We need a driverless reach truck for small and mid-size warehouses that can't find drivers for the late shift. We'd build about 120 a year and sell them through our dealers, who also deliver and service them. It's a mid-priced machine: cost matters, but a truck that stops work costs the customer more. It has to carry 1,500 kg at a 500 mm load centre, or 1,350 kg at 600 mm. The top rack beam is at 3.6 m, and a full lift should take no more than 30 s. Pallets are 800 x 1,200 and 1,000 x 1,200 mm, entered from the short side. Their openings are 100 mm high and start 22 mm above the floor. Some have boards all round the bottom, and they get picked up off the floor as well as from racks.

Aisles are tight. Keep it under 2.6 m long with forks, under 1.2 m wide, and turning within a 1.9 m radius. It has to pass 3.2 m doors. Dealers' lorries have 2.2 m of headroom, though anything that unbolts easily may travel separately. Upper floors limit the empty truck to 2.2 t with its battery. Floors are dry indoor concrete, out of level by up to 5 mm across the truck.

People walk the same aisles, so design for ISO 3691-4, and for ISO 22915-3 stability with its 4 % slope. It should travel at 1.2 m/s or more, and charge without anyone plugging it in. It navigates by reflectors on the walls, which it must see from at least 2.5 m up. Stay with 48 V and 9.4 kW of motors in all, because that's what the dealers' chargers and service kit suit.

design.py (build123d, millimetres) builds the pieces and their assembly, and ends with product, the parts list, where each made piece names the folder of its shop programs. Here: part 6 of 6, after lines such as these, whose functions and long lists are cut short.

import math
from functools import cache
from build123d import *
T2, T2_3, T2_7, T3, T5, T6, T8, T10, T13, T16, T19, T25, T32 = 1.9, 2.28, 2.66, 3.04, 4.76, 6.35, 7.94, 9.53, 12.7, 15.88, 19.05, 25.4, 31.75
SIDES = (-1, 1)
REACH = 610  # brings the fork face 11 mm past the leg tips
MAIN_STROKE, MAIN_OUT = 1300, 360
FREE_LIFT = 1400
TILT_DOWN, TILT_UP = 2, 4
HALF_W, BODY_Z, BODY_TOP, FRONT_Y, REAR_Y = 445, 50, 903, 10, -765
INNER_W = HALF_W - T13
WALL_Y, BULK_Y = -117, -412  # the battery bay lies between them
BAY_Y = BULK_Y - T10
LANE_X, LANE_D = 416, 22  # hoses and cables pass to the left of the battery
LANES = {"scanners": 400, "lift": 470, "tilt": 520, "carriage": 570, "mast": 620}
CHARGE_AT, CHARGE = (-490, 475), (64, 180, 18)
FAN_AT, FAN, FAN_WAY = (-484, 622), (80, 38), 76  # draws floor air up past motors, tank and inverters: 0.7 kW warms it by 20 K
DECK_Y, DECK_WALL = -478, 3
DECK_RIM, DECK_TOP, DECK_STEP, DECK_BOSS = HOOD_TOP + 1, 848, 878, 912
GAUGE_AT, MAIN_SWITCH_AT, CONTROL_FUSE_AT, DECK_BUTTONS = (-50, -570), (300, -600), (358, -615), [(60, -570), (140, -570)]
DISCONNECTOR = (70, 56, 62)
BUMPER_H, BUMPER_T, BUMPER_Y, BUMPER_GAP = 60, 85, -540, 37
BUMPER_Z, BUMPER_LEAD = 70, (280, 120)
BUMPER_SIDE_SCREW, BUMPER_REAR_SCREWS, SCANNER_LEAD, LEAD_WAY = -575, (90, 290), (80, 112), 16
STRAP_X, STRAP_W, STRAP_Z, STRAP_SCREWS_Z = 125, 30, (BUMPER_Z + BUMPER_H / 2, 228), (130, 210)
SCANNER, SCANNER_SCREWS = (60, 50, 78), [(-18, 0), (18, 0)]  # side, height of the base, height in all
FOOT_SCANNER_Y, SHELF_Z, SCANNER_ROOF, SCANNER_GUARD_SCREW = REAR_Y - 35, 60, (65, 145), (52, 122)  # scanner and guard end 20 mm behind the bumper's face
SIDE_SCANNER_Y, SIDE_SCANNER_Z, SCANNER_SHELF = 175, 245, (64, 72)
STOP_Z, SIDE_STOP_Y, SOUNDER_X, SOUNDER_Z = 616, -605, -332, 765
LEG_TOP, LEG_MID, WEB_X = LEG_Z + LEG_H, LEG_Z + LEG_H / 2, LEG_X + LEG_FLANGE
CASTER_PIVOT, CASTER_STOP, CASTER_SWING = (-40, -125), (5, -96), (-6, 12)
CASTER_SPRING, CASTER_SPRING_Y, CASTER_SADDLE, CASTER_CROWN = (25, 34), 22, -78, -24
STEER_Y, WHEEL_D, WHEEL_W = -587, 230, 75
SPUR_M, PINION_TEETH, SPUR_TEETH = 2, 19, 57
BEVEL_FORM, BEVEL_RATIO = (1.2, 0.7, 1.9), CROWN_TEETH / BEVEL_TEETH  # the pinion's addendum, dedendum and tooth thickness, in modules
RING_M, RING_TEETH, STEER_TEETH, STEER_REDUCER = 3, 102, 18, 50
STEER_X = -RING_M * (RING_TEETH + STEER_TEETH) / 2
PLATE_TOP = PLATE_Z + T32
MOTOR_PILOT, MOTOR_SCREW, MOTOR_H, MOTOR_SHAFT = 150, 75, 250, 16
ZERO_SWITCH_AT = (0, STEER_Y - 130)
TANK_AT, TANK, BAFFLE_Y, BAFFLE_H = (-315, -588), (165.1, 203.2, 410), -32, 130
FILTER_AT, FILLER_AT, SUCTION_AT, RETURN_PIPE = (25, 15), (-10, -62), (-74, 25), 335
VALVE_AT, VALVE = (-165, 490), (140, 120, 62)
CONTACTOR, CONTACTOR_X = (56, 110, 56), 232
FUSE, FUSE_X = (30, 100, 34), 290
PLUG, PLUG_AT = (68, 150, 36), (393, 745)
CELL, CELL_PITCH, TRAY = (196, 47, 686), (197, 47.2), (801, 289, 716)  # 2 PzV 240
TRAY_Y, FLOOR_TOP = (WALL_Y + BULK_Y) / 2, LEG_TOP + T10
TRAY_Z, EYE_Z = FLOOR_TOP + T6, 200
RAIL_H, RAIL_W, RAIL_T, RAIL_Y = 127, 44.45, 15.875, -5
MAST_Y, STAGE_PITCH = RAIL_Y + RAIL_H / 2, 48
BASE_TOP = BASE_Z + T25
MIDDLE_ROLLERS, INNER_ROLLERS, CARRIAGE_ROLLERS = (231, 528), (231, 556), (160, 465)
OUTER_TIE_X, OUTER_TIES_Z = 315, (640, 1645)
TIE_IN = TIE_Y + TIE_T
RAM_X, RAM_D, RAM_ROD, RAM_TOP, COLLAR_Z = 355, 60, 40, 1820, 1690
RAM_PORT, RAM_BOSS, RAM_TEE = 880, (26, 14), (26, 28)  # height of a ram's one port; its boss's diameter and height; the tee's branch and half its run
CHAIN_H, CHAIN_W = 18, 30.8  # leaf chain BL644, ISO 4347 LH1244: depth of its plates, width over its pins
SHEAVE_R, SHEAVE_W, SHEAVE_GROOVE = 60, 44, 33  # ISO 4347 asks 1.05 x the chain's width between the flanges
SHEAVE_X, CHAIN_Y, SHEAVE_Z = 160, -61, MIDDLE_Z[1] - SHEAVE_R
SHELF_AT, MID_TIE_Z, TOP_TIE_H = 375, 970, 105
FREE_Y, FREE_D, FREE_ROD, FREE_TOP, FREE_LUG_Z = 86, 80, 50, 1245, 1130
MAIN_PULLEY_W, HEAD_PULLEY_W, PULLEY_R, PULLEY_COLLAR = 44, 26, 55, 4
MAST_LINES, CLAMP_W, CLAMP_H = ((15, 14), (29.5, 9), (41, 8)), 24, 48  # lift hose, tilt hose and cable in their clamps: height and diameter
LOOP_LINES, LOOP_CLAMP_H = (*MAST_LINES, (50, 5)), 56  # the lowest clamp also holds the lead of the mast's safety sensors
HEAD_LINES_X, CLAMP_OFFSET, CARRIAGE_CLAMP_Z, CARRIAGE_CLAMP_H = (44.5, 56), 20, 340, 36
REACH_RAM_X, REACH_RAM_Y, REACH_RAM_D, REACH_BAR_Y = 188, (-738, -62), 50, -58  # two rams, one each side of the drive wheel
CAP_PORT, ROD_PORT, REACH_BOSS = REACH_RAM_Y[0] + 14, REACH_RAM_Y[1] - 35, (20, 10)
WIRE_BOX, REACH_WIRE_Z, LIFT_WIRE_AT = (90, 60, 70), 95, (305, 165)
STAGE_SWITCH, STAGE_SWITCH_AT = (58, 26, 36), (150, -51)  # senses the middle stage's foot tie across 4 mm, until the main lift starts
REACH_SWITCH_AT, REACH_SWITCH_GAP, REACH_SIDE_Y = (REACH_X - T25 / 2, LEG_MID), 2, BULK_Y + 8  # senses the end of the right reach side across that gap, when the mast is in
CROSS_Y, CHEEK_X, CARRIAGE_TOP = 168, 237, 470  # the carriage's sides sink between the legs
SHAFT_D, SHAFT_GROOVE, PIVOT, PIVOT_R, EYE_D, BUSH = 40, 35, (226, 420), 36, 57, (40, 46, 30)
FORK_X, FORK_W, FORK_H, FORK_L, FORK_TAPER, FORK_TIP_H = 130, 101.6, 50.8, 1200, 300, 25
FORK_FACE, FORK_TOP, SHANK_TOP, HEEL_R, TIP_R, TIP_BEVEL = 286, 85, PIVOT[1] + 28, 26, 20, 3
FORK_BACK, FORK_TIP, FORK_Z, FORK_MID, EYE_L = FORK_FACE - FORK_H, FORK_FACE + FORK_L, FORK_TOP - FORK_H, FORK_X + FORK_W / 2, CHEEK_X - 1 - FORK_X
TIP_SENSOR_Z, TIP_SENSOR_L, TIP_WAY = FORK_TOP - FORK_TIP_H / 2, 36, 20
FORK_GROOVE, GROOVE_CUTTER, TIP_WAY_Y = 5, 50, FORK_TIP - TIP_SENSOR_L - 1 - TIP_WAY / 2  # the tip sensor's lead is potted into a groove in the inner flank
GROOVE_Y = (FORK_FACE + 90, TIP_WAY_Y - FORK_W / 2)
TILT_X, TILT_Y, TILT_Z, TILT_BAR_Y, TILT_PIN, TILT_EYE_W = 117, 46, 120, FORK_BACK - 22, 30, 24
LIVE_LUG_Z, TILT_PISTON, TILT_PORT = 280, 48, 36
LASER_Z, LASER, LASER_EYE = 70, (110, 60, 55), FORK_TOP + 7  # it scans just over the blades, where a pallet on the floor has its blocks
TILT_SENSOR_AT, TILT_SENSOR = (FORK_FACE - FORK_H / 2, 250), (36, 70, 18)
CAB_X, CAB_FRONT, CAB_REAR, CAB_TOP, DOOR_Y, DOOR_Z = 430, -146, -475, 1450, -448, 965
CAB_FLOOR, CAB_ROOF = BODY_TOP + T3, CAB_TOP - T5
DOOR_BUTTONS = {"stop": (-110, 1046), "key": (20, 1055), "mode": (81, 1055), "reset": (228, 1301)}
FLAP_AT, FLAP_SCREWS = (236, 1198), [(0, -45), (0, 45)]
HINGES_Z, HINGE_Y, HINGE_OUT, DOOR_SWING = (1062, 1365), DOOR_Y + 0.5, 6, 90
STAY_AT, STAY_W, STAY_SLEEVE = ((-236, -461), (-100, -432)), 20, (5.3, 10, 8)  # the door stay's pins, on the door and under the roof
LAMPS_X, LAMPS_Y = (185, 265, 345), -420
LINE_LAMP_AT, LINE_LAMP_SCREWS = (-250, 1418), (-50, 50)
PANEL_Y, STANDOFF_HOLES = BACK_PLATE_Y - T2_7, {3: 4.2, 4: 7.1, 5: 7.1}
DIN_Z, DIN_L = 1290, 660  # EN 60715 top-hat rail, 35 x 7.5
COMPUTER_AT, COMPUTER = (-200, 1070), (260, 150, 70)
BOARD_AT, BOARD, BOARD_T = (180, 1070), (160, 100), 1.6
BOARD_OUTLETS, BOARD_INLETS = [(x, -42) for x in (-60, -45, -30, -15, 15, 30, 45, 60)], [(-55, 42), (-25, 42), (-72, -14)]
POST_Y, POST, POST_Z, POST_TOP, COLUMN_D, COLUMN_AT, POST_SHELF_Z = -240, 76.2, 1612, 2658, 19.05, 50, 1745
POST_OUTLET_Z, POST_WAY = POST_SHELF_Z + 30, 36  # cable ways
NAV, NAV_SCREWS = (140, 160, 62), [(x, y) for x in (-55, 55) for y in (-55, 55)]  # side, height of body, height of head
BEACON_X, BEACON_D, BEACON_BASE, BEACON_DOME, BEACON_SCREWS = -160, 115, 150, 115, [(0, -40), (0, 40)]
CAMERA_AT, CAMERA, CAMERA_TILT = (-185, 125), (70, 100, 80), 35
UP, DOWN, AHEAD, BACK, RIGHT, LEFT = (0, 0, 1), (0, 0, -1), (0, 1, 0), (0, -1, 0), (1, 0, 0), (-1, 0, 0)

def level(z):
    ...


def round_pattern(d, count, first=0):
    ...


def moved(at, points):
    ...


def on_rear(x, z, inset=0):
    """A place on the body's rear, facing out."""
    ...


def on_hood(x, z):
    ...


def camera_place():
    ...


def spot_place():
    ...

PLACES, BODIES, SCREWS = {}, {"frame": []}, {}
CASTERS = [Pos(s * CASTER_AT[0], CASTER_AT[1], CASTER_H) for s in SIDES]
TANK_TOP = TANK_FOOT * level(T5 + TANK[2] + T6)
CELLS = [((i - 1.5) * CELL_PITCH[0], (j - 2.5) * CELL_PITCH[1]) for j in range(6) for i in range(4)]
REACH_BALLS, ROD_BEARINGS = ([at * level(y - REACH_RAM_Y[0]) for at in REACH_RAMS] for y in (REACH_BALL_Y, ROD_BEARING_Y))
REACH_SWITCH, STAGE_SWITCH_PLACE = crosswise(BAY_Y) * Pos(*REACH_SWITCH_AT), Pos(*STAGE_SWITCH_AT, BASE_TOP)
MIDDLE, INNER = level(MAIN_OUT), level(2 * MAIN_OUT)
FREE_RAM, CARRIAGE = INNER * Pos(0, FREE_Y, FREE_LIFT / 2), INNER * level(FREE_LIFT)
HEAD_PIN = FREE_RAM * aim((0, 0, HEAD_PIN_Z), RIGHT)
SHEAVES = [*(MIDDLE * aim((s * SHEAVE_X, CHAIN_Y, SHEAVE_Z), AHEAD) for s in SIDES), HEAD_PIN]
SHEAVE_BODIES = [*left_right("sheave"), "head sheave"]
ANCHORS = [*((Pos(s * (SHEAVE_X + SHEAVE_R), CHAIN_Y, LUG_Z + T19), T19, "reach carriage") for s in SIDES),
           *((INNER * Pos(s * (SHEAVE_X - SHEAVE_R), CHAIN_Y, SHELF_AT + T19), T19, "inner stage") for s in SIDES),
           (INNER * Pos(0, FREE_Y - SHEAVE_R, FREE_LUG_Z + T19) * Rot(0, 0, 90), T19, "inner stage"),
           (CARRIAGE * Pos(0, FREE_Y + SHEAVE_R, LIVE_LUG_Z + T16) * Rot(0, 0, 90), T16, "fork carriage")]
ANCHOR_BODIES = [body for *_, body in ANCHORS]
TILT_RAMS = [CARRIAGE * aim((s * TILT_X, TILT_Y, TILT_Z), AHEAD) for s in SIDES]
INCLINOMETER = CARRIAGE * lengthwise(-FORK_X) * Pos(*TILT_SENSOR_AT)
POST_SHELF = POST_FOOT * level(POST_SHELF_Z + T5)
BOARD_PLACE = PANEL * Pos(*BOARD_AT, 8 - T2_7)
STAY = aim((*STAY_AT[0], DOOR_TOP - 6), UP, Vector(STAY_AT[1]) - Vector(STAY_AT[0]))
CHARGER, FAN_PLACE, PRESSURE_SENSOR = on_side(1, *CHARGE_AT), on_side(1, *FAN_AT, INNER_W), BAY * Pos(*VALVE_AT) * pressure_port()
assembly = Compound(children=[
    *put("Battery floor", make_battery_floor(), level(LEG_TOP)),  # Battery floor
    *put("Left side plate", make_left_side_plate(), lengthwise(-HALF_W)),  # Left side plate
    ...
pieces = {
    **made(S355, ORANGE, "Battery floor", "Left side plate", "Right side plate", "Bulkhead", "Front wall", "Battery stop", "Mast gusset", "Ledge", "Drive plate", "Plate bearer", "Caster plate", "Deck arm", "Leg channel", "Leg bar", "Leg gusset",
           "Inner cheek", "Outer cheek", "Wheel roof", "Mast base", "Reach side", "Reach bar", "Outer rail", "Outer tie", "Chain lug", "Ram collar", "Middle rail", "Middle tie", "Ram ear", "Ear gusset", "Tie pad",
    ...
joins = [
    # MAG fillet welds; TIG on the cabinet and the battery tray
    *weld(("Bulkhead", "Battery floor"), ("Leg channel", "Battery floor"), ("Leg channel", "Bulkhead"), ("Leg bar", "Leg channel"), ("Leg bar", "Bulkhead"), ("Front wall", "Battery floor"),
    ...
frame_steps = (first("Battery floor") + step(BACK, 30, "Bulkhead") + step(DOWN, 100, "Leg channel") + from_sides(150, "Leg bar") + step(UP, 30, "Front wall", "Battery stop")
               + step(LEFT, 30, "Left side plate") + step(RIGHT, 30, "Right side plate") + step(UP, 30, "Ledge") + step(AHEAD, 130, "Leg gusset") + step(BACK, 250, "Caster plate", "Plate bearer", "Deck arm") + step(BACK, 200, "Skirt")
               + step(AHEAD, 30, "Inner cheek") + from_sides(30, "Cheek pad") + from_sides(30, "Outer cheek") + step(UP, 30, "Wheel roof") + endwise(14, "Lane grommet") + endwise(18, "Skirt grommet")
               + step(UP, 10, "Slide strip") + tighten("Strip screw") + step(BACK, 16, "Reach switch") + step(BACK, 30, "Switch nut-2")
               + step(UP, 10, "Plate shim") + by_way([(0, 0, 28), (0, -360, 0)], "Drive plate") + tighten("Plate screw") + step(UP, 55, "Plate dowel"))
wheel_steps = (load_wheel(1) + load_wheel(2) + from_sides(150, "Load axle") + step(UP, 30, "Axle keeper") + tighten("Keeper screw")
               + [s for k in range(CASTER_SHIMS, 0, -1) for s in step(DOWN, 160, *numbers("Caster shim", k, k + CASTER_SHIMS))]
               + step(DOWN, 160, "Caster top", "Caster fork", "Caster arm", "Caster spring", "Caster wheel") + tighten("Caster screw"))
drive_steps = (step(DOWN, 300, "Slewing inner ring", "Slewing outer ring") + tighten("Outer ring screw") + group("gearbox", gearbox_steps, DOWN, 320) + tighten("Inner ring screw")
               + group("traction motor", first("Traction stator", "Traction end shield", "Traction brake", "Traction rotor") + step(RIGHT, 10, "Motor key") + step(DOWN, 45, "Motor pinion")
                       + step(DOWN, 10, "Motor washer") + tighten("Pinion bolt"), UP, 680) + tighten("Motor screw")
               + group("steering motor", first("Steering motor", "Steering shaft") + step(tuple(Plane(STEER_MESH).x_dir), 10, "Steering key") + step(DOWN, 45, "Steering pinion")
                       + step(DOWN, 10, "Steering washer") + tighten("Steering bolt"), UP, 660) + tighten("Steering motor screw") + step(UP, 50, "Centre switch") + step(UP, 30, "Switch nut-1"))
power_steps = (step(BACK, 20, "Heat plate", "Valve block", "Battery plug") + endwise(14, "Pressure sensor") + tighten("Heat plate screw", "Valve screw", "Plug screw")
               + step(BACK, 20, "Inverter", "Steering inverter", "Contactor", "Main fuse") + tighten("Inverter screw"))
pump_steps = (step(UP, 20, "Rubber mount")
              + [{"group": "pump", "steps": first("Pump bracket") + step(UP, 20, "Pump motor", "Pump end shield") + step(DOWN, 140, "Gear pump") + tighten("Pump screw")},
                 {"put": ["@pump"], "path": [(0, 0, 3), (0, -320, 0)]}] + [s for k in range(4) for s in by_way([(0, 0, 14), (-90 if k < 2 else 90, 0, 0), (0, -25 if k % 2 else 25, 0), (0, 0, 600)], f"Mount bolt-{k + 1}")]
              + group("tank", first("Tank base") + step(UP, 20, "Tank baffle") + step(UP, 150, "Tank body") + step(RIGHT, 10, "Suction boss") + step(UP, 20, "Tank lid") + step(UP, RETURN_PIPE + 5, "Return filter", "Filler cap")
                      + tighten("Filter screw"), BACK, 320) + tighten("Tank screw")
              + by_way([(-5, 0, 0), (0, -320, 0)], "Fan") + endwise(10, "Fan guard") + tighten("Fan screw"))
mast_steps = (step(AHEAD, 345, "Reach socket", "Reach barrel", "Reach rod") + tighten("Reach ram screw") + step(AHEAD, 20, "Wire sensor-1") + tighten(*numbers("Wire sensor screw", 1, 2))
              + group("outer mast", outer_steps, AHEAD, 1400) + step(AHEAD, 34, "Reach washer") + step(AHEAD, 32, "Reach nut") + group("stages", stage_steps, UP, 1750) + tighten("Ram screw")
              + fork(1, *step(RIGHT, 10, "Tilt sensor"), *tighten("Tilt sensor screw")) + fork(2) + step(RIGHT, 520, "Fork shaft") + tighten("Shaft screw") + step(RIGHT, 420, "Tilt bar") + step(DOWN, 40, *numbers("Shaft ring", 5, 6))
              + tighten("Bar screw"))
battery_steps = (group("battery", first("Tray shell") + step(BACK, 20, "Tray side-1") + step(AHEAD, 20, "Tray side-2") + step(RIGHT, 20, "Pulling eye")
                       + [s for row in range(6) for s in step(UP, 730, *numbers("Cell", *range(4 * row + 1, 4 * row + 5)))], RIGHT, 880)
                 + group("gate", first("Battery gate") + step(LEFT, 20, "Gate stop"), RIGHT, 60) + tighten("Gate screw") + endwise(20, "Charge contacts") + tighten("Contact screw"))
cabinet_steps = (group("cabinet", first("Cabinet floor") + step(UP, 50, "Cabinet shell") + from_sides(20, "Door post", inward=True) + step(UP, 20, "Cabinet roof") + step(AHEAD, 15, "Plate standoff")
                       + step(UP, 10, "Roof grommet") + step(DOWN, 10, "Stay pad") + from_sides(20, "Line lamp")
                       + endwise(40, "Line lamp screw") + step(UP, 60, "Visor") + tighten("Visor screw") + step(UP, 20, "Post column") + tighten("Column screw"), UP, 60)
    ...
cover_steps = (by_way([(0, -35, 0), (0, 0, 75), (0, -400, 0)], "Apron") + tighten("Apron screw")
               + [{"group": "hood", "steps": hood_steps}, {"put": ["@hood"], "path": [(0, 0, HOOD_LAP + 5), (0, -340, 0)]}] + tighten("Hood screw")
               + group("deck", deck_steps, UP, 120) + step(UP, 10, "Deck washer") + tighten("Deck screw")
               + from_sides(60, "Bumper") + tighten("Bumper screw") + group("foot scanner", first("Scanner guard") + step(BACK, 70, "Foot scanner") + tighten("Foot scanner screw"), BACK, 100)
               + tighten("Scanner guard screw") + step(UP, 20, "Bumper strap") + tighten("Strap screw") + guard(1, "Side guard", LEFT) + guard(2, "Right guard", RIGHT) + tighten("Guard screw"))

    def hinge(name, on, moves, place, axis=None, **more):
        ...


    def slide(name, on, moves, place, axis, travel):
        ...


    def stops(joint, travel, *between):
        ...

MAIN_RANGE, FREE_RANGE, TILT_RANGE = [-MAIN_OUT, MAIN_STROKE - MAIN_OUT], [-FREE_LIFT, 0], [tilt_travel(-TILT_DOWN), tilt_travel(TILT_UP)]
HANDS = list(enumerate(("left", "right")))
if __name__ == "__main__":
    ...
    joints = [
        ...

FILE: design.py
        *({"name": f"{side} reach barrel", "type": "ball", "on": "frame", "moves": f"{side} reach barrel", "at": tuple(REACH_BALLS[k].position), "axis": AHEAD, "range": dict.fromkeys(("tilt", "lean", "turn"), [-1, 1])}
          for k, side in HANDS),
        *(slide(f"{side} reach rod", f"{side} reach barrel", f"{side} reach rod", REACH_BALLS[k], AHEAD, [0, REACH]) for k, side in HANDS),
        slide("main lift", "reach carriage", "middle stage", MIDDLE * Pos(0, MAST_Y, MIDDLE_ROLLERS[0]), UP, MAIN_RANGE),
        slide("inner stage", "middle stage", "inner stage", INNER * Pos(0, MAST_Y, INNER_ROLLERS[0]), UP, MAIN_RANGE),
        slide("free lift", "inner stage", "fork carriage", CARRIAGE * Pos(0, MAST_Y, CARRIAGE_ROLLERS[0]), UP, FREE_RANGE),
        slide("free ram", "inner stage", "free ram", INNER * Pos(0, FREE_Y, FREE_TOP), UP, [-FREE_LIFT / 2, 0]),
        hinge("tilt", "fork carriage", "forks", CARRIAGE * Pos(0, *PIVOT), RIGHT, range=[-TILT_DOWN, TILT_UP]),
        *(hinge(f"{side} tilt barrel", "fork carriage", f"{side} tilt barrel", TILT_RAMS[k], RIGHT) for k, side in HANDS),
        *(slide(f"{side} tilt rod", f"{side} tilt barrel", f"{side} tilt rod", TILT_RAMS[k] * level(100), AHEAD, TILT_RANGE) for k, side in HANDS),
        *(hinge(body, on, body, at) for body, on, at in zip(SHEAVE_BODIES, ("middle stage", "middle stage", "free ram"), SHEAVES)),
        hinge("mast pulley", "middle stage", "mast pulley", PLACES["Mast pulley"][0]),
        hinge("head pulley", "free ram", "head pulley", PLACES["Head pulley"][0]),
        hinge("door", "frame", "door", Pos(-CAB_X - HINGE_OUT, HINGE_Y, HINGES_Z[0]), DOWN, range=[0, DOOR_SWING], holds_by=["Catch keeper-1", "Door catch-1"]),
        hinge("door stay", "door", "door stay", STAY, holds_by=["Stay pad-1", "Door stay-1"]),
    ]
    couples = [
        {"follows": "bevel shaft", "drive": "drive", "ratio": -BEVEL_RATIO, "between": ["Bevel pinion-1", "Crown wheel-1"]},
        {"follows": "rotor", "drive": "bevel shaft", "ratio": -SPUR_TEETH / PINION_TEETH, "between": ["Motor pinion-1", "Spur wheel-1"]},
        {"follows": "steering pinion", "drive": "steer", "ratio": -RING_TEETH / STEER_TEETH, "between": ["Steering pinion-1", "Ring gear-1"]},
        {"follows": "inner stage", "drive": "main lift", "ratio": 1, "cable": True},
        {"follows": "free ram", "drive": "free lift", "ratio": 0.5, "cable": True},
    ]

    def cable(d, finish, *way, bend=3.2):
        """A cable through corners, each rounded to bend diameters, or to its fourth number; a body's name holds for the corners after it."""
        corners, body = [], "frame"
        for item in way:
            if isinstance(item, str):
                body = item
            else:
                x, y, z, *radius = item
                corners.append((body, Vector(x, y, z), *(radius or [bend * d])))
        ways = [(b[1] - a[1]).normalized() for a, b in zip(corners, corners[1:])]
        through = [(*corners[0][:2], ways[0])]
        for (body, at, radius), before, after in zip(corners[1:], ways, ways[1:]):
            reach = max(radius * math.tan(math.radians(before.get_angle(after)) / 2), d)
            through += [(body, at - before * reach, before), (body, at + after * reach, after)]
        through.append((*corners[-1][:2], ways[-1]))
        through = [p for p, last in zip(through, [None, *through]) if not last or (p[1] - last[1]).length > 0.5]
        return {"d": d, "finish": finish, "through": [[body, tuple(at), tuple(way)] for body, at, way in through]}

    def hose(d, *way):
        return cable(d, "black rubber", *way)

    def lead(d, *way):
        return cable(d, "dark grey rubber", *way)

    def over_sheave(body, centre, across, r):
        """The two corners that take a chain or hose up, over a sheave of radius r and down again."""
        return [body, *(Vector(centre) + Vector(across) * (s * r) + Vector(0, 0, r) for s in SIDES)]

    def anchor(k):
        return ANCHOR_BODIES[k], (ANCHORS[k][0] * level(58)).position

    def to_bay(start, x):
        """From the underside of a unit in the cabinet, down through the floor at x."""
        return [start, (*start[:2], 945), (x, SLOT_Y, 945)]

    def to_inverter(start, x, z):
        """To an inverter's top at x; the steering inverter lies beside the floor's cable way, and is reached at the height z."""
        return [*to_bay(start, x), (x, SLOT_Y, 786)] if x > -150 else [*to_bay(start, x + 170), (x + 170, SLOT_Y, z), (x, SLOT_Y, z), (x, SLOT_Y, 776)]

    def from_board(k):
        at = (BOARD_PLACE * Pos(*BOARD_OUTLETS[k], BOARD_T)).position
        return [tuple(at), (at.X, -290 - 8 * k, at.Z)]

    def board_to_bay(k, x):
        return [from_board(k)[0], *to_bay(from_board(k)[1], x)]

    def to_door(start, across, height, depth, k):
        """From a unit, in a loop past the hinges, and along the door's inside."""
        z, y = 1120 + 9 * k, CAB_REAR + depth + 22
        return [start, (start[0], -330, start[2]), (-250, -350, z), (-385, -300, z), (-395, -400, z), "door", (-380, y, z), (across - 60, y, z), (across, y, height), (across, CAB_REAR + depth, height)]

    def to_button(start, name, k):
        return to_door(start, *DOOR_BUTTONS[name], T2 + 26, k)

    def reach_loop(k, lane, y, low):
        """Through its lane, down in a loop that is long enough for the reach stroke, and up through the clamp on the outer mast."""
        x, z = -OUTER_TIE_X - LOOP_LINES[k][0], LANES[lane]
        return [(-LANE_X, y, z), (-LANE_X, y, low), "reach carriage", (x, LOOP_Y, low), (x, LOOP_Y, CROSSINGS[k])]

    def mast_run(k):
        """Up behind the mast and through the upper clamp, over the middle stage's pulley, and down to the clamp on the inner stage's foot."""
        y, z = TIE_IN + MAST_LINES[k][0], CROSSINGS[k]
        return [(-PULLEY_R, BEHIND_Y, z), (-PULLEY_R, BEHIND_Y, z + 70), (-PULLEY_R, y, z + 220), *over_sheave("middle stage", (0, y, SHEAVE_Z + MAIN_OUT), RIGHT, PULLEY_R),
                "inner stage", (PULLEY_R, y, FOOT_Z + MAST_LINES[k][0])]

    def head_run(k):
        """From the inner stage's foot, up over the head pulley and down through the clamp on the fork carriage."""
        x, z = HEAD_LINES_X[k - 1], FOOT_Z + MAST_LINES[k][0]
        return [(PULLEY_R, RAIL_Y, z), (x, FREE_Y - PULLEY_R, z), *over_sheave("free ram", (x, FREE_Y, HEAD_PIN.position.Z), AHEAD, PULLEY_R), "fork carriage"]

    def post(k, z):
        return (*moved((0, POST_Y), round_pattern(20, 6, 30))[k], z)

    def tee(s, end):
        """An end of the run of a side ram's tee: -1 the lower, 1 the upper."""
        return (s * RAM_X, TEE_Y, RAM_PORT + end * RAM_TEE[1])

    def to_tip(s):
        """From the pallet laser, in a bow that lets the forks tilt, to an arm's inner flank and along the groove to its tip."""
        inside = FORK_X + FORK_GROOVE / 2
        corners = [(FORK_X - 3, FORK_FACE - 10), (FORK_X - 3, GROOVE_Y[0] - 20), (inside, GROOVE_Y[0] + 5), (inside, GROOVE_Y[1] + FORK_GROOVE / 2), (FORK_MID, TIP_WAY_Y), (FORK_MID, TIP_WAY_Y + TIP_WAY / 2)]
        return ["fork carriage", *((s * x, y, LIFTED + z) for x, y, z in ((LASER_SIDE, 198, 74), (90, 198, 60), (92, 240, 45))), "forks", *((s * x, y, LIFTED + TIP_SENSOR_Z) for x, y in corners)]

    LOOP_Y, BEHIND_Y, CROSSINGS = RAIL_Y - 10 - CLAMP_OFFSET, -95, (748, 830, 775, 735)
    RETURN_Z, TEE_Y, REACH_PORT = TANK_TOP.position.Z + 26, MAST_Y - RAM_D / 2 - RAM_BOSS[1] - RAM_TEE[0], REACH_RAM_D / 2 + REACH_BOSS[1]
    SLOT_Y, FOOT_Z, LIFTED, CELL_TOP = -443, SHELF_AT + T19 + 2 * MAIN_OUT, CARRIAGE.position.Z, TRAY_Z + T2_7 + CELL[2] + 12
    LASER_SIDE, (PLUG_FOOT, PLUG_TOP) = LASER[0] / 2 - 16, (PLUG_AT[1] + s * (PLUG[1] / 2 - 14) for s in SIDES)
    SAFETY = [(x, y, DIN_Z - 50) for y in (-185, -205, -225, -245, -172) for x in (-58, -46, -34)]
    POLES = [(x + (55 if row % 2 == k else -55), y + TRAY_Y, CELL_TOP) for row in range(6) for x, y in CELLS[4 * row:4 * row + 4][::1 if row % 2 else -1] for k in (0, 1)]
    LINKS = [(Vector(a), Vector(b)) for a, b in zip(POLES[1::2], POLES[2::2])]
    # Rails: 48 V, 300 A from the battery through plug, fuse, emergency disconnector and contactor to the inverters (50 mm2); the charging contacts join it behind the fuse (25 mm2);
    #        48 V, 10 A from the disconnector through control fuse and key switch to the converter, and back to the left inverter's minus; 24 V, 14 A from the converter to the fuse block.
    #        The key rail also feeds each inverter's logic and precharge; the contactor closes only when all three are charged.
    # Fuse block: safety controller, computer, network switch, wireless client, valve board, navigation scanner, depth camera, line lamps and fan.
    # Traction motor and its sensor bearing: left inverter, 3 x 25 mm2. Pump motor: right inverter, 3 x 25 mm2. Charge gauge: left inverter.
    # Steering motor, its encoder and the centre switch: steering inverter. The inverters and the valve board hang on the computer's CAN bus.
    # Outputs of the safety controller: brake, contactor coil, each inverter's safe torque off, two relay contacts in the valve solenoids' supply, sounder and red lamp.
    # Its inputs: four stop buttons, selector, reset, both bumpers, three safety scanners, pressure sensor, both wire sensors, stage switch, reach switch, the contactor's mirror contact,
    #        speed and steering angle from the inverters, and the deck's buttons for horn and brake release. It passes height and reach on to the computer.
    #        A stop button or bumper drops torque, contactor, brake and valves, and lights the red lamp, until the reset button is pressed.
    #        A scanner's field, chosen by speed, direction and reach, makes a protective stop: the motor brakes, and pump and solenoids are cut, so that the seat valves hold reach, lift and tilt.
    #        Steering stays live, and the truck goes on 2 s after the field is clear.
    #        The mast moves only while both side scanners see 0.6 m of clear floor along each side, from the body to the leg tips: nobody can then reach the gap behind it, or stand under the forks' heels.
    #        The pressure sensor weighs the load at creep speed as it is picked up, and stops lift and reach at 1650 kg: 9.5 MPa in free lift, and 16.1 MPa from 20 mm below its end.
    #        The height encoder chooses the limit, since the side rams need their full pressure before the stage switch can open; that switch checks the encoder.
    #        1.4 m/s is allowed with the reach switch made, the mast closed and the forks under 0.5 m; otherwise 0.3 m/s. Above that speed torque is cut and the brake falls.
    #        Lowering stops when the forks' height stands still for 0.2 s with the valve open, before a chain goes slack.
    # Four valve solenoids, blue and green lamp, spot lamp and beacon: valve board.
    # Data of navigation scanner and depth camera: network switch. Screen, service socket, inclinometer, pallet laser and fork tip sensors: computer.
    # Leads below 9 mm have several cores, and carry their own return. Both battery poles are insulated from the frame.
    # Oil: tank, pump, direction valve, then the seat valve of lift, tilt or reach. Lift and tilt sink back through the same valves and the filter.
    #        The free ram moves at 8.7 MPa and the side rams at 14.9, so that it rises first and sinks last on their common line.
    #        That line branches in tees outside the rams. Each lift ram has one port with its hose-burst valve, so that whichever hose bursts, all three hold.
    #        The hoses that run over pulleys are thermoplastic, SAE 100R18, 21 MPa: they may be bent to a radius of 45 mm.
    cables = [
        # leaf chains BL644, 19.05 mm pitch, 98 kN
        *(cable(CHAIN_H, "blackened steel", *anchor(k), *over_sheave("middle stage", SHEAVES[k].position, (-s, 0, 0), SHEAVE_R), *anchor(k + 2), bend=SHEAVE_R / CHAIN_H) for k, s in enumerate(SIDES)),
        cable(CHAIN_H, "blackened steel", *anchor(4), *over_sheave("free ram", HEAD_PIN.position, AHEAD, SHEAVE_R), *anchor(5), bend=SHEAVE_R / CHAIN_H),
        # measuring wires
        cable(1.5, "steel", (0, BULK_Y + WIRE_BOX[2], REACH_WIRE_Z), "reach carriage", (0, REACH_BAR_Y, REACH_WIRE_Z)),
        cable(1.5, "steel", "reach carriage", (*LIFT_WIRE_AT, BASE_TOP + WIRE_BOX[2]), "fork carriage", (*LIFT_WIRE_AT, LIFTED + CARRIAGE_TOP - 120)),
        # suction, pressure and return
        hose(22, (TANK_AT[0] + TANK[0] / 2 + 22, -662, 394), (-150, -662, 394), (-70, -697, 420), (70, -697, 440), (160, -614, 444), (218, -614, 444)),
        hose(14, (218, -566, 444), (160, -566, 444), (110, -462, 460), (-95, -462, 460)),
        hose(16, (-118, BAY_Y - VALVE[2], 490), (-118, -535, 490), (-118, -535, RETURN_Z), (-180, TANK_AT[1] + FILTER_AT[1], RETURN_Z), (TANK_AT[0] + FILTER_AT[0] + 52, TANK_AT[1] + FILTER_AT[1], RETURN_Z)),
        # reach: both cap ends, then both rod ends
        hose(10, (-210, -460, 430), (-210, -460, 220), (-REACH_RAM_X, CAP_PORT, 220), (-REACH_RAM_X, CAP_PORT, LEG_MID + REACH_PORT)),
        hose(10, (-110, -470, 430), (-110, -470, 378), (227, -452, 378), (227, -452, 230), (REACH_RAM_X, CAP_PORT, 230), (REACH_RAM_X, CAP_PORT, LEG_MID + REACH_PORT)),
        hose(10, (-222, -446, 430), (-222, -446, 230), (-130, -466, 165), (-130, -466, REACH_WIRE_Z), (-130, -370, REACH_WIRE_Z), (-112, ROD_PORT, REACH_WIRE_Z), (REACH_PORT - REACH_RAM_X, ROD_PORT, REACH_WIRE_Z)),
        hose(10, (REACH_PORT - REACH_RAM_X, ROD_PORT, LEG_MID + 12), (REACH_RAM_X - REACH_PORT, ROD_PORT, LEG_MID + 12)),
        # lift: to the left ram's tee, across to the right ram's, and on to the free ram
        hose(14, (-235, -468, LANES["lift"]), (-LANE_X, -468, LANES["lift"]), *reach_loop(0, "lift", -62, 200), (-OUTER_TIE_X - 17, TEE_Y, 785), (-RAM_X, TEE_Y, 825), tee(-1, -1)),
        hose(14, "reach carriage", tee(-1, 1), *((x, y, 1000) for x, y in ((-RAM_X, TEE_Y), (-300, BEHIND_Y), (300, BEHIND_Y), (RAM_X, TEE_Y))), tee(1, 1)),
        cable(14, "black rubber", "reach carriage", tee(1, -1), (RAM_X, TEE_Y, CROSSINGS[0]), (300, BEHIND_Y, CROSSINGS[0]), *mast_run(0),
              (PULLEY_R, 16, FOOT_Z + MAST_LINES[0][0]), (25, FREE_Y - 31, FOOT_Z + 18), bend=3.5),
        # tilt
        cable(9, "black rubber", (-235, -472, LANES["tilt"]), (-LANE_X, -476, LANES["tilt"]), *reach_loop(1, "tilt", -35, 260), (-290, BEHIND_Y, CROSSINGS[1]), *mast_run(1), *head_run(1),
              (HEAD_LINES_X[0], FREE_Y + PULLEY_R, LIFTED + 205), (TILT_X, TILT_Y + TILT_PORT, LIFTED + 205), "right tilt barrel", (TILT_X, TILT_Y + TILT_PORT, LIFTED + TILT_Z + 26), bend=3.5),
        hose(9, "right tilt barrel", (TILT_X, TILT_Y + TILT_PORT, LIFTED + TILT_Z - 26), "fork carriage",
             *((x, y, LIFTED + TILT_Z - 62) for x, y in ((TILT_X, TILT_Y + TILT_PORT), (80, 152), (-80, 152), (-TILT_X, TILT_Y + TILT_PORT))), "left tilt barrel", (-TILT_X, TILT_Y + TILT_PORT, LIFTED + TILT_Z - 26)),
        # battery
        *(hose(12, a + (b - a).normalized() * 13, b - (b - a).normalized() * 13) for a, b in LINKS),
        cable(12, "red rubber", Vector(POLES[0]) + Vector(5, -12, 0), (375, -443, CELL_TOP), (375, -443, PLUG_TOP)),
        hose(12, Vector(POLES[-1]) + Vector(7, -11, 0), (378, -200, 876), (378, -385, 876), (402, -443, 876), (402, -443, PLUG_TOP)),
        cable(12, "red rubber", (375, -445, PLUG_FOOT), (375, -445, 610), (FUSE_X, -450, 610), (FUSE_X, -450, 689)),
        *(cable(12, "red rubber", (x0, -450, z), (x0, -450, 802), (x0, -507, 802), (x1, -542, 835), (x1, MAIN_SWITCH_AT[1] + DISCONNECTOR[1] / 2, 835))
          for x0, z, x1 in ((FUSE_X, 761, 315), (CONTACTOR_X + 18, 766, 280))),
        cable(12, "red rubber", (245, -465, 684), (245, -465, 620), (160, -465, 620), (160, -465, 664)),
        hose(12, (408, -435, PLUG_FOOT), (408, -435, 560), (135, -445, 560), (135, -445, 664)),
        *(cable(12, finish, (x, -466, 786), (x, -466, z), (-x, -466, z), (-x, -466, 786)) for finish, x, z in (("red rubber", 55, 830), ("black rubber", 80, 850))),
        lead(8, (-170, -462, 786), (-170, -462, 825), (-228, -462, 825), (-228, -462, 776)),
        cable(9, "red rubber", (INNER_W, CHARGE_AT[0] - 8, CHARGE_AT[1]), (350, CHARGE_AT[0] - 8, CHARGE_AT[1]), (345, -488, 745), (FUSE_X + 14, -452, 745)),
        hose(9, (INNER_W, CHARGE_AT[0] + 8, CHARGE_AT[1]), (380, CHARGE_AT[0] + 8, CHARGE_AT[1]), (380, -475, 600), (388, -452, 650), (388, -452, PLUG_FOOT)),
        # motors
        *(hose(9, (-44 - 14 * k, -457, 664), (-44 - 14 * k, -457, 635), (18 - 18 * k, -457, 570), (18 - 18 * k, -457, 504), (18 - 18 * k, -487, 504)) for k in range(3)),
        *(hose(9, (96 - 18 * k, -474, 664), (96 - 18 * k, -474, 600 - 14 * k), (190, -506, 600 - 14 * k), (235, -506, 600 - 14 * k)) for k in range(3)),
        lead(8, (-225, -462, 674), (-225, -462, 646), (STEER_X, STEER_Y, 646), (STEER_X, STEER_Y, PLATE_TOP + 255)),
        lead(5, (-45, -487.4, 700), (-45, -555, 700), (-45, -555, PLATE_TOP + MOTOR_H + 52)),
        lead(5, (-215, -479.4, 690), (-215, -505, 690), (-30, -712, 690), (-30, -717, 480), (0, -717, 420), (*ZERO_SWITCH_AT, PLATE_TOP + 22)),
        # control supply and bus
        lead(6, (MAIN_SWITCH_AT[0] + DISCONNECTOR[0] / 2, CONTROL_FUSE_AT[1], 822), (*CONTROL_FUSE_AT, 822), (*CONTROL_FUSE_AT, DECK_STEP - DECK_WALL - 26)),
        lead(6, (365, -622, DECK_STEP - DECK_WALL - 26), (365, -622, 800), (200, -590, 800), (128, -500, 803), (128, SLOT_Y, 803), (128, SLOT_Y, 975), *to_button((100, -300, 975), "key", 0)[2:]),
        lead(6, *to_button((-270, PANEL_Y - 115, DIN_Z), "key", 1)),
        lead(6, (-245, PANEL_Y - 115, DIN_Z - 20), (-245, -305, DIN_Z - 20), (-245, -305, 945), (-135, SLOT_Y, 945), (-135, SLOT_Y, 786)),
        *(lead(5, *to_inverter((-300 + 10 * k, -245, DIN_Z - 62.5), x, 857)) for k, x in enumerate((-215, -90, 92))),  # key and precharge
        lead(6, (-260, -200, DIN_Z + 62.5), (-260, -200, 1385), (-205, -190, 1385), (-205, -190, DIN_Z + 42.5)),
        *(lead(5, (x0, -195, DIN_Z + 42.5), (x0, -195, z), (x1, -195, z), (x1, -195, DIN_Z + top)) for x0, x1, z, top in ((-165, -110, 1372, 50), (-175, 140, 1382, 55), (-185, 230, 1392, 55))),
        lead(6, (-185, -195, DIN_Z - 42.5), (-185, -195, COMPUTER_AT[1] + 61)),
        lead(5, (-110, -195, DIN_Z - 50), (-110, -195, COMPUTER_AT[1] + 61)),
        lead(5, (-90, -205, COMPUTER_AT[1] + 61), (-90, -205, 1190), (150, -230, 1190), (150, -230, DIN_Z - 55)),
        lead(5, (160, -200, DIN_Z - 55), (160, -200, 1205), (230, -200, 1205), (230, -200, DIN_Z - 55)),
        # the valve board's supply, its bus, and the safety controller's relay contacts that feed the solenoids
        *(lead(5, *way, (at.X, -215, at.Z), at)
          for way, inlet in zip(([(-195, -190, DIN_Z + 42.5), (-195, -190, 1402), (100, -200, 1402), (100, -215, 1160)], [(-71, -215, 1085), (120, -215, 1085)], [(-25, -215, DIN_Z - 20), (80, -215, DIN_Z - 20)]), BOARD_INLETS)
          for at in [(BOARD_PLACE * Pos(*inlet, BOARD_T)).position]),
        *(lead(6, *to_bay((start, -200, COMPUTER_AT[1] - 61), x), (x, SLOT_Y, 786)) for start, x in ((-125, -125), (-85, 105))),
        lead(6, (-150, -445, 786), (-150, -445, 845), (-275, -445, 845), (-275, -445, 776)),
        # stop circuit
        lead(5, *to_bay(SAFETY[0], 138), (138, SLOT_Y, 865), (220, SLOT_Y, 865), (220, SLOT_Y, 766)),
        *(lead(5, *to_inverter((-130 + 10 * k, -245, DIN_Z - 50), x, 866)) for k, x in enumerate((-238, -55, 68))),  # safe torque off, speed and steering angle
        lead(5, *to_bay((-100, -245, DIN_Z - 50), -23), (-23, SLOT_Y, PRESSURE_SENSOR.position.Z), (PRESSURE_SENSOR * level(48)).position),
        *(lead(4, *to_bay((-90 + 10 * k, -245, DIN_Z - 50), x), (x, SLOT_Y, 803), (*DECK_BUTTONS[k], 803), (*DECK_BUTTONS[k], DECK_BOSS - DECK_WALL - 26)) for k, x in enumerate((42, 144))),
        lead(5, *to_bay(SAFETY[1], 0), (0, SLOT_Y, 700), (0, -540, 700), (0, -540, PLATE_TOP + MOTOR_H + 52)),
        lead(5, *to_bay(SAFETY[2], 7), (7, SLOT_Y, 720), (0, -698, 720), (0, -698, STOP_Z), (0, REAR_Y + T13 + 1 + T2_3 + 26, STOP_Z)),

        lead(5, *to_bay(SAFETY[3], -115), (-115, SLOT_Y, 893), (-420, -464, 893), (-420, -464, 760), (-420, SIDE_STOP_Y, 760), (-420, SIDE_STOP_Y, STOP_Z + 15)),
        lead(5, *to_bay(SAFETY[5], 115), (115, SLOT_Y, 800), (115, -690, 800), (360, -690, 760), (420, SIDE_STOP_Y, 740), (420, SIDE_STOP_Y, STOP_Z + 15)),
        *(lead(5, *to_button((x, PANEL_Y - 115, DIN_Z - 20), name, k)) for k, (name, x) in enumerate((("stop", -120), ("mode", -80), ("reset", -45)), 2)),
        *(lead(5, *to_bay(SAFETY[7 + s], s * 14), (s * 14, SLOT_Y, 388), (s * 207, -440, 388), (s * 207, -440, 290), (s * 232, -470, 170), (s * 226, -650, 170),
               *(on_rear(s * BUMPER_LEAD[0], z, inset).position for z, inset in ((BUMPER_LEAD[1], 45), (BUMPER_LEAD[1], -22), (STRAP_Z[0], -22)))) for s in SIDES),
        lead(5, *to_bay(SAFETY[7], 20), (20, SLOT_Y, 395), (220, -460, 395), (220, -460, 190), (200, -700, 190), (SCANNER_LEAD[0], -735, 150), (SCANNER_LEAD[0], -735, SCANNER_LEAD[1]),
             (SCANNER_LEAD[0], FOOT_SCANNER_Y, SCANNER_LEAD[1]), (SCANNER[0] / 2, FOOT_SCANNER_Y, STRAP_Z[0] + 5)),
        *(lead(5, *to_bay(SAFETY[10 + s], 3 * s - 29), (3 * s - 29, SLOT_Y, LANES["scanners"] + 3 * s), (-LANE_X, SLOT_Y, LANES["scanners"] + 3 * s), (-LANE_X, -85, LANES["scanners"] + 3 * s),
               *[(-LANE_X + 20, -104, 340), (-LANE_X + 20, -104, 190), (428, -104, 190)] * (s > 0), (s * 428, -70, 237 if s > 0 else 320), (s * 428, 60, SIDE_SCANNER_Z - 20),
               (s * 428, SIDE_SCANNER_Y - SCANNER[0] / 2, SIDE_SCANNER_Z - 20)) for s in SIDES),
        # reach: its encoder and its switch; lift: stage switch, then encoder
        lead(5, *to_bay(SAFETY[10], 30), (30, -450, 410), (212, -450, 410), (212, -450, 190), (130, -455, 160), (130, -455, REACH_WIRE_Z), (130, -380, REACH_WIRE_Z), (29, -380, REACH_WIRE_Z)),
        lead(4, *to_bay(SAFETY[14], 12), (12, -433, 890), (12, -433, 402), (218, -433, 402), (218, -433, 240), (REACH_SWITCH_AT[0] + 6, -475, 170), (REACH_SWITCH_AT[0], -475, LEG_MID), (REACH_SWITCH * level(28)).position),
        lead(5, *to_bay(SAFETY[13], -12), (-12, -433, 890), (-12, -433, LANES["mast"]), (-LANE_X, -441, LANES["mast"]), *reach_loop(3, "mast", 25, 340), (-OUTER_TIE_X - LOOP_LINES[3][0], -70, CROSSINGS[3]),
             (-290, BEHIND_Y, CROSSINGS[3]), (STAGE_SWITCH_AT[0] + 30, BEHIND_Y, CROSSINGS[3]), (STAGE_SWITCH_AT[0] - 6, -62, CROSSINGS[3]), (STAGE_SWITCH_PLACE * Pos(-6, -6, STAGE_SWITCH[2])).position),
        lead(5, "reach carriage", (STAGE_SWITCH_PLACE * Pos(6, -6, STAGE_SWITCH[2])).position, (STAGE_SWITCH_AT[0] + 6, -90, 310), (330, -90, 310), (392, -9, 200), (392, LIFT_WIRE_AT[1], 200), (LIFT_WIRE_AT[0] + 29, LIFT_WIRE_AT[1], 200)),
        # valves and signals
        *(lead(5, *board_to_bay(k, -20 + 4 * k), (-20 + 4 * k, -450 + 2 * k, 632 - 5 * k), (VALVE_AT[0] + x, -446, 632 - 5 * k), (VALVE_AT[0] + x, -446, VALVE_AT[1] + 108)) for k, x in enumerate((-51, -17, 17, 51))),
        *(lead(4, *from_board(4 + k), (x, LAMPS_Y + 40, 1200), (x, LAMPS_Y + 40, 1350), (x, LAMPS_Y, 1390), (x, LAMPS_Y, CAB_ROOF - 26)) for k, x in enumerate(LAMPS_X[:2])),
        lead(4, (-25, -235, DIN_Z + 15), (40, -235, DIN_Z + 15), (40, -330, DIN_Z + 15), (LAMPS_X[2], -380, 1350), (LAMPS_X[2], LAMPS_Y, 1390), (LAMPS_X[2], LAMPS_Y, CAB_ROOF - 26)),
        lead(5, *from_board(7), (60, -300, 1400), post(2, 1400), post(2, POST_OUTLET_Z), (-45, POST_Y, POST_OUTLET_Z), (BEACON_X + BEACON_D / 2, POST_Y, POST_OUTLET_Z)),
        lead(5, *from_board(6), (70, -320, 1420), post(5, 1420), post(5, POST_OUTLET_Z - 60), (18, POST_Y - 25, POST_OUTLET_Z - 60), (18, POST_Y - 150, POST_OUTLET_Z - 60),
             (POST_SHELF * level(-T5) * spot_place() * Pos(18, -12, -36)).position),
        lead(4, *to_bay(SAFETY[4], -100), (-100, SLOT_Y, 875), (-410, -455, 875), (-410, -455, 800), (-410, -630, 800), (-375, -690, 800),
             *((on_hood(SOUNDER_X, z) * level(-T2_3 - 21)).position for z in (800, SOUNDER_Z + 14))),
        lead(4, (-100, -487.4, 770), (-100, -520, 770), (*GAUGE_AT, 800), (*GAUGE_AT, DECK_BOSS - DECK_WALL - 26)),
        *(lead(5, (-185 + 15 * s, PANEL_Y - 65, DIN_Z), (-185 + 15 * s, -320, DIN_Z), (-185 + 15 * s, -320, LINE_LAMP_AT[1]), (s * 380, *LINE_LAMP_AT), (s * CAB_X, *LINE_LAMP_AT)) for s in SIDES),
        lead(4, (-185, PANEL_Y - 65, DIN_Z - 12), *to_bay((-185, -260, DIN_Z - 12), 25), (25, SLOT_Y, 540), *((INNER_W - FAN[1] / 2, -460, z) for z in (540, FAN_AT[1] - FAN[0] / 2))),
        # navigation scanner and depth camera, each with a lead from the network switch and one for 24 V from the fuse block; then screen and sensors
        *(lead(6, start, (*start[:2], 1410), post(k, 1410), post(k, POST_TOP + T6)) for k, start in ((0, (150, -215, DIN_Z + 55)), (1, (-157, -197, DIN_Z + 42.5)))),
        *(lead(6, start, (*start[:2], 1425), post(k, 1425), post(k, z), (0, POST_Y - 40, z), (0, POST_Y - y, z), (x, POST_Y - y - 10, POST_OUTLET_Z + 110), (POST_SHELF * camera_place() * Pos(x, 0, -CAMERA[2] / 2)).position)
          for k, start, x, y, z in ((4, (160, -225, DIN_Z + 55), 10, 100, POST_OUTLET_Z), (3, (-215, -197, DIN_Z + 42.5), -10, 85, POST_OUTLET_Z + 30))),
        lead(7, *to_door((-150, PANEL_Y - 65, 1090), -60, 1200, 42, 6)),
        lead(5, *to_door((-110, PANEL_Y - 65, 1090), *FLAP_AT, 30, 5)),
        cable(8, "dark grey rubber", *to_bay((-140, -215, COMPUTER_AT[1] - 61), -38), (-38, SLOT_Y, 870), (-29, -466, 810), (-29, -466, 622), (-29, -474, LANES["carriage"]), (-LANE_X, -474, LANES["carriage"]),
              *reach_loop(2, "carriage", -5, 300), (-290, BEHIND_Y, CROSSINGS[2]), *mast_run(2), *head_run(2),
              (HEAD_LINES_X[1], FREE_Y + PULLEY_R, LIFTED + 300), (72, 145, LIFTED + 255), (72, 145, LIFTED + 88), (72, 222, LIFTED + 88), (LASER_SIDE, 222, LIFTED + 88), bend=3.5),
        *(lead(4, *to_tip(s)) for s in SIDES),
        lead(4, "fork carriage", (-LASER_SIDE, 226, LIFTED + 88), (-75, 226, LIFTED + 88), (-75, 262, LIFTED + 88), "forks", *((INCLINOMETER * level(z)).position for z in (55, TILT_SENSOR[2]))),
    ]

    product = {
        "name": "Driverless reach truck, 1.5 t",
        "yearly": 120,
        "pieces": pieces,
        "bodies": BODIES,
        "joins": joins,
        "joints": joints,
        "couples": couples,
        "springs": [{"copy": f"Caster spring-{k + 1}", **{end: [body, tuple((CASTERS[k] * Pos(0, CASTER_SPRING_Y, z)).position)]
                                                          for end, body, z in (("from", f"{side} caster arm", CASTER_SADDLE), ("to", f"{side} caster", CASTER_CROWN))}} for k, side in HANDS],
        "loops": [{"between": [f"{side} tilt rod", "forks"], "at": tuple((TILT_RAMS[k] * level(TILT_BAR_Y - TILT_Y)).position), "axis": RIGHT} for k, side in HANDS]
                 + [{"between": [f"{side} reach rod", "reach carriage"], "type": "ball", "at": tuple(ROD_BEARINGS[k].position), "axis": AHEAD} for k, side in HANDS]
                 + [{"between": ["door stay", "frame"], "type": "slot", "at": (*STAY_AT[1], STAY.position.Z), "axis": UP, "along": tuple(Plane(STAY).x_dir)}],
        "stops": [*stops("reach", [0, REACH], "Reach rod-1", "Reach barrel-1"), *stops("main lift", MAIN_RANGE, "Side ram rod-1", "Side ram barrel-1"),
                  *stops("free lift", FREE_RANGE, "Free ram rod-1", "Free ram barrel-1"),
                  *(stop for k, side in HANDS for stop in stops(f"{side} caster arm", CASTER_SWING, f"Caster arm-{k + 1}", f"Caster fork-{k + 1}")),
                  *stops("door", [0], "Catch keeper-1", "Door catch-1"), *stops("door", [DOOR_SWING], "Door stay-1", "Stay sleeve-1")],
        # Drive: 12.5 N m x 19.5 x 0.93. Steer: 1.27 N m x 50 x 5.67 x 0.85. Rams: 16 MPa rated and 18 MPa at the relief valve; 8 and 10 MPa on the reach rams' rod side.
        "drives": [{"joint": "drive", "by": ["Traction stator-1", "Traction rotor-1"], "rated": 225, "peak": 600, "speed": 700, "brake": True, "with": "steer"},
                   {"joint": "steer", "by": ["Steering motor-1", "Steering shaft-1"], "rated": 300, "peak": 500, "speed": 60},
                   {"joint": "reach", "by": ["Reach barrel-1", "Reach rod-1"], "rated": 12000, "peak": 15000, "speed": 80, "brake": True},
                   {"joint": "main lift", "by": ["Side ram barrel-1", "Side ram rod-1"], "rated": 40000, "peak": 45000, "speed": 100, "brake": True},
                   {"joint": "free lift", "by": ["Free ram barrel-1", "Free ram rod-1"], "rated": 30000, "peak": 34000, "speed": 150, "brake": True},
                   {"joint": "tilt", "by": ["Tilt barrel-1", "Tilt rod-1"], "rated": 13000, "peak": 14900, "speed": 2, "brake": True}],
        "tools": [{"on": "Fork arm-1", "at": tuple((CARRIAGE * Pos(0, FORK_FACE + 500, FORK_TOP)).position), "payload_kg": 1500}],
        "rolls": {"along": AHEAD, "driven_by": "drive", "wheels": [["drive", "Drive wheel-1"], *([f"{side} load wheel", f"Load wheel-{k + 1}"] for k, side in HANDS),
                                                                     *([f"{side} caster wheel", f"Caster wheel-{k + 1}"] for k, side in HANDS)]},
        "cables": cables,
        "order": frame_steps + wheel_steps + power_steps + drive_steps + pump_steps + mast_steps + cabinet_steps + battery_steps + cover_steps,
        "carries": [{"on": ["Fork arm-1", "Fork arm-2"], "newtons": 14700}],
        "show": [{"move": {"reach": REACH}, "seconds": 1.2}, {"move": {"main lift": 500, "tilt": TILT_UP}, "seconds": 1.2}, {"move": {"reach": 0}, "seconds": 1.2},
                 {"move": {"main lift": -MAIN_OUT}, "seconds": 1.2}, {"move": {"free lift": 560 - FREE_LIFT, "drive": 360}, "seconds": 1}, {"move": {"steer": 90}, "seconds": 0.7},
                 {"move": {"steer": 0}, "seconds": 0.6}, {"move": {"drive": 900}, "seconds": 1.2}],
        "spec": {"grams": 1950000, "volts": 48, "watts": 9400, "size": [None, FORK_TIP - REAR_Y + BUMPER_T, POST_TOP + T6 + NAV[1] + NAV[2]]},
    }
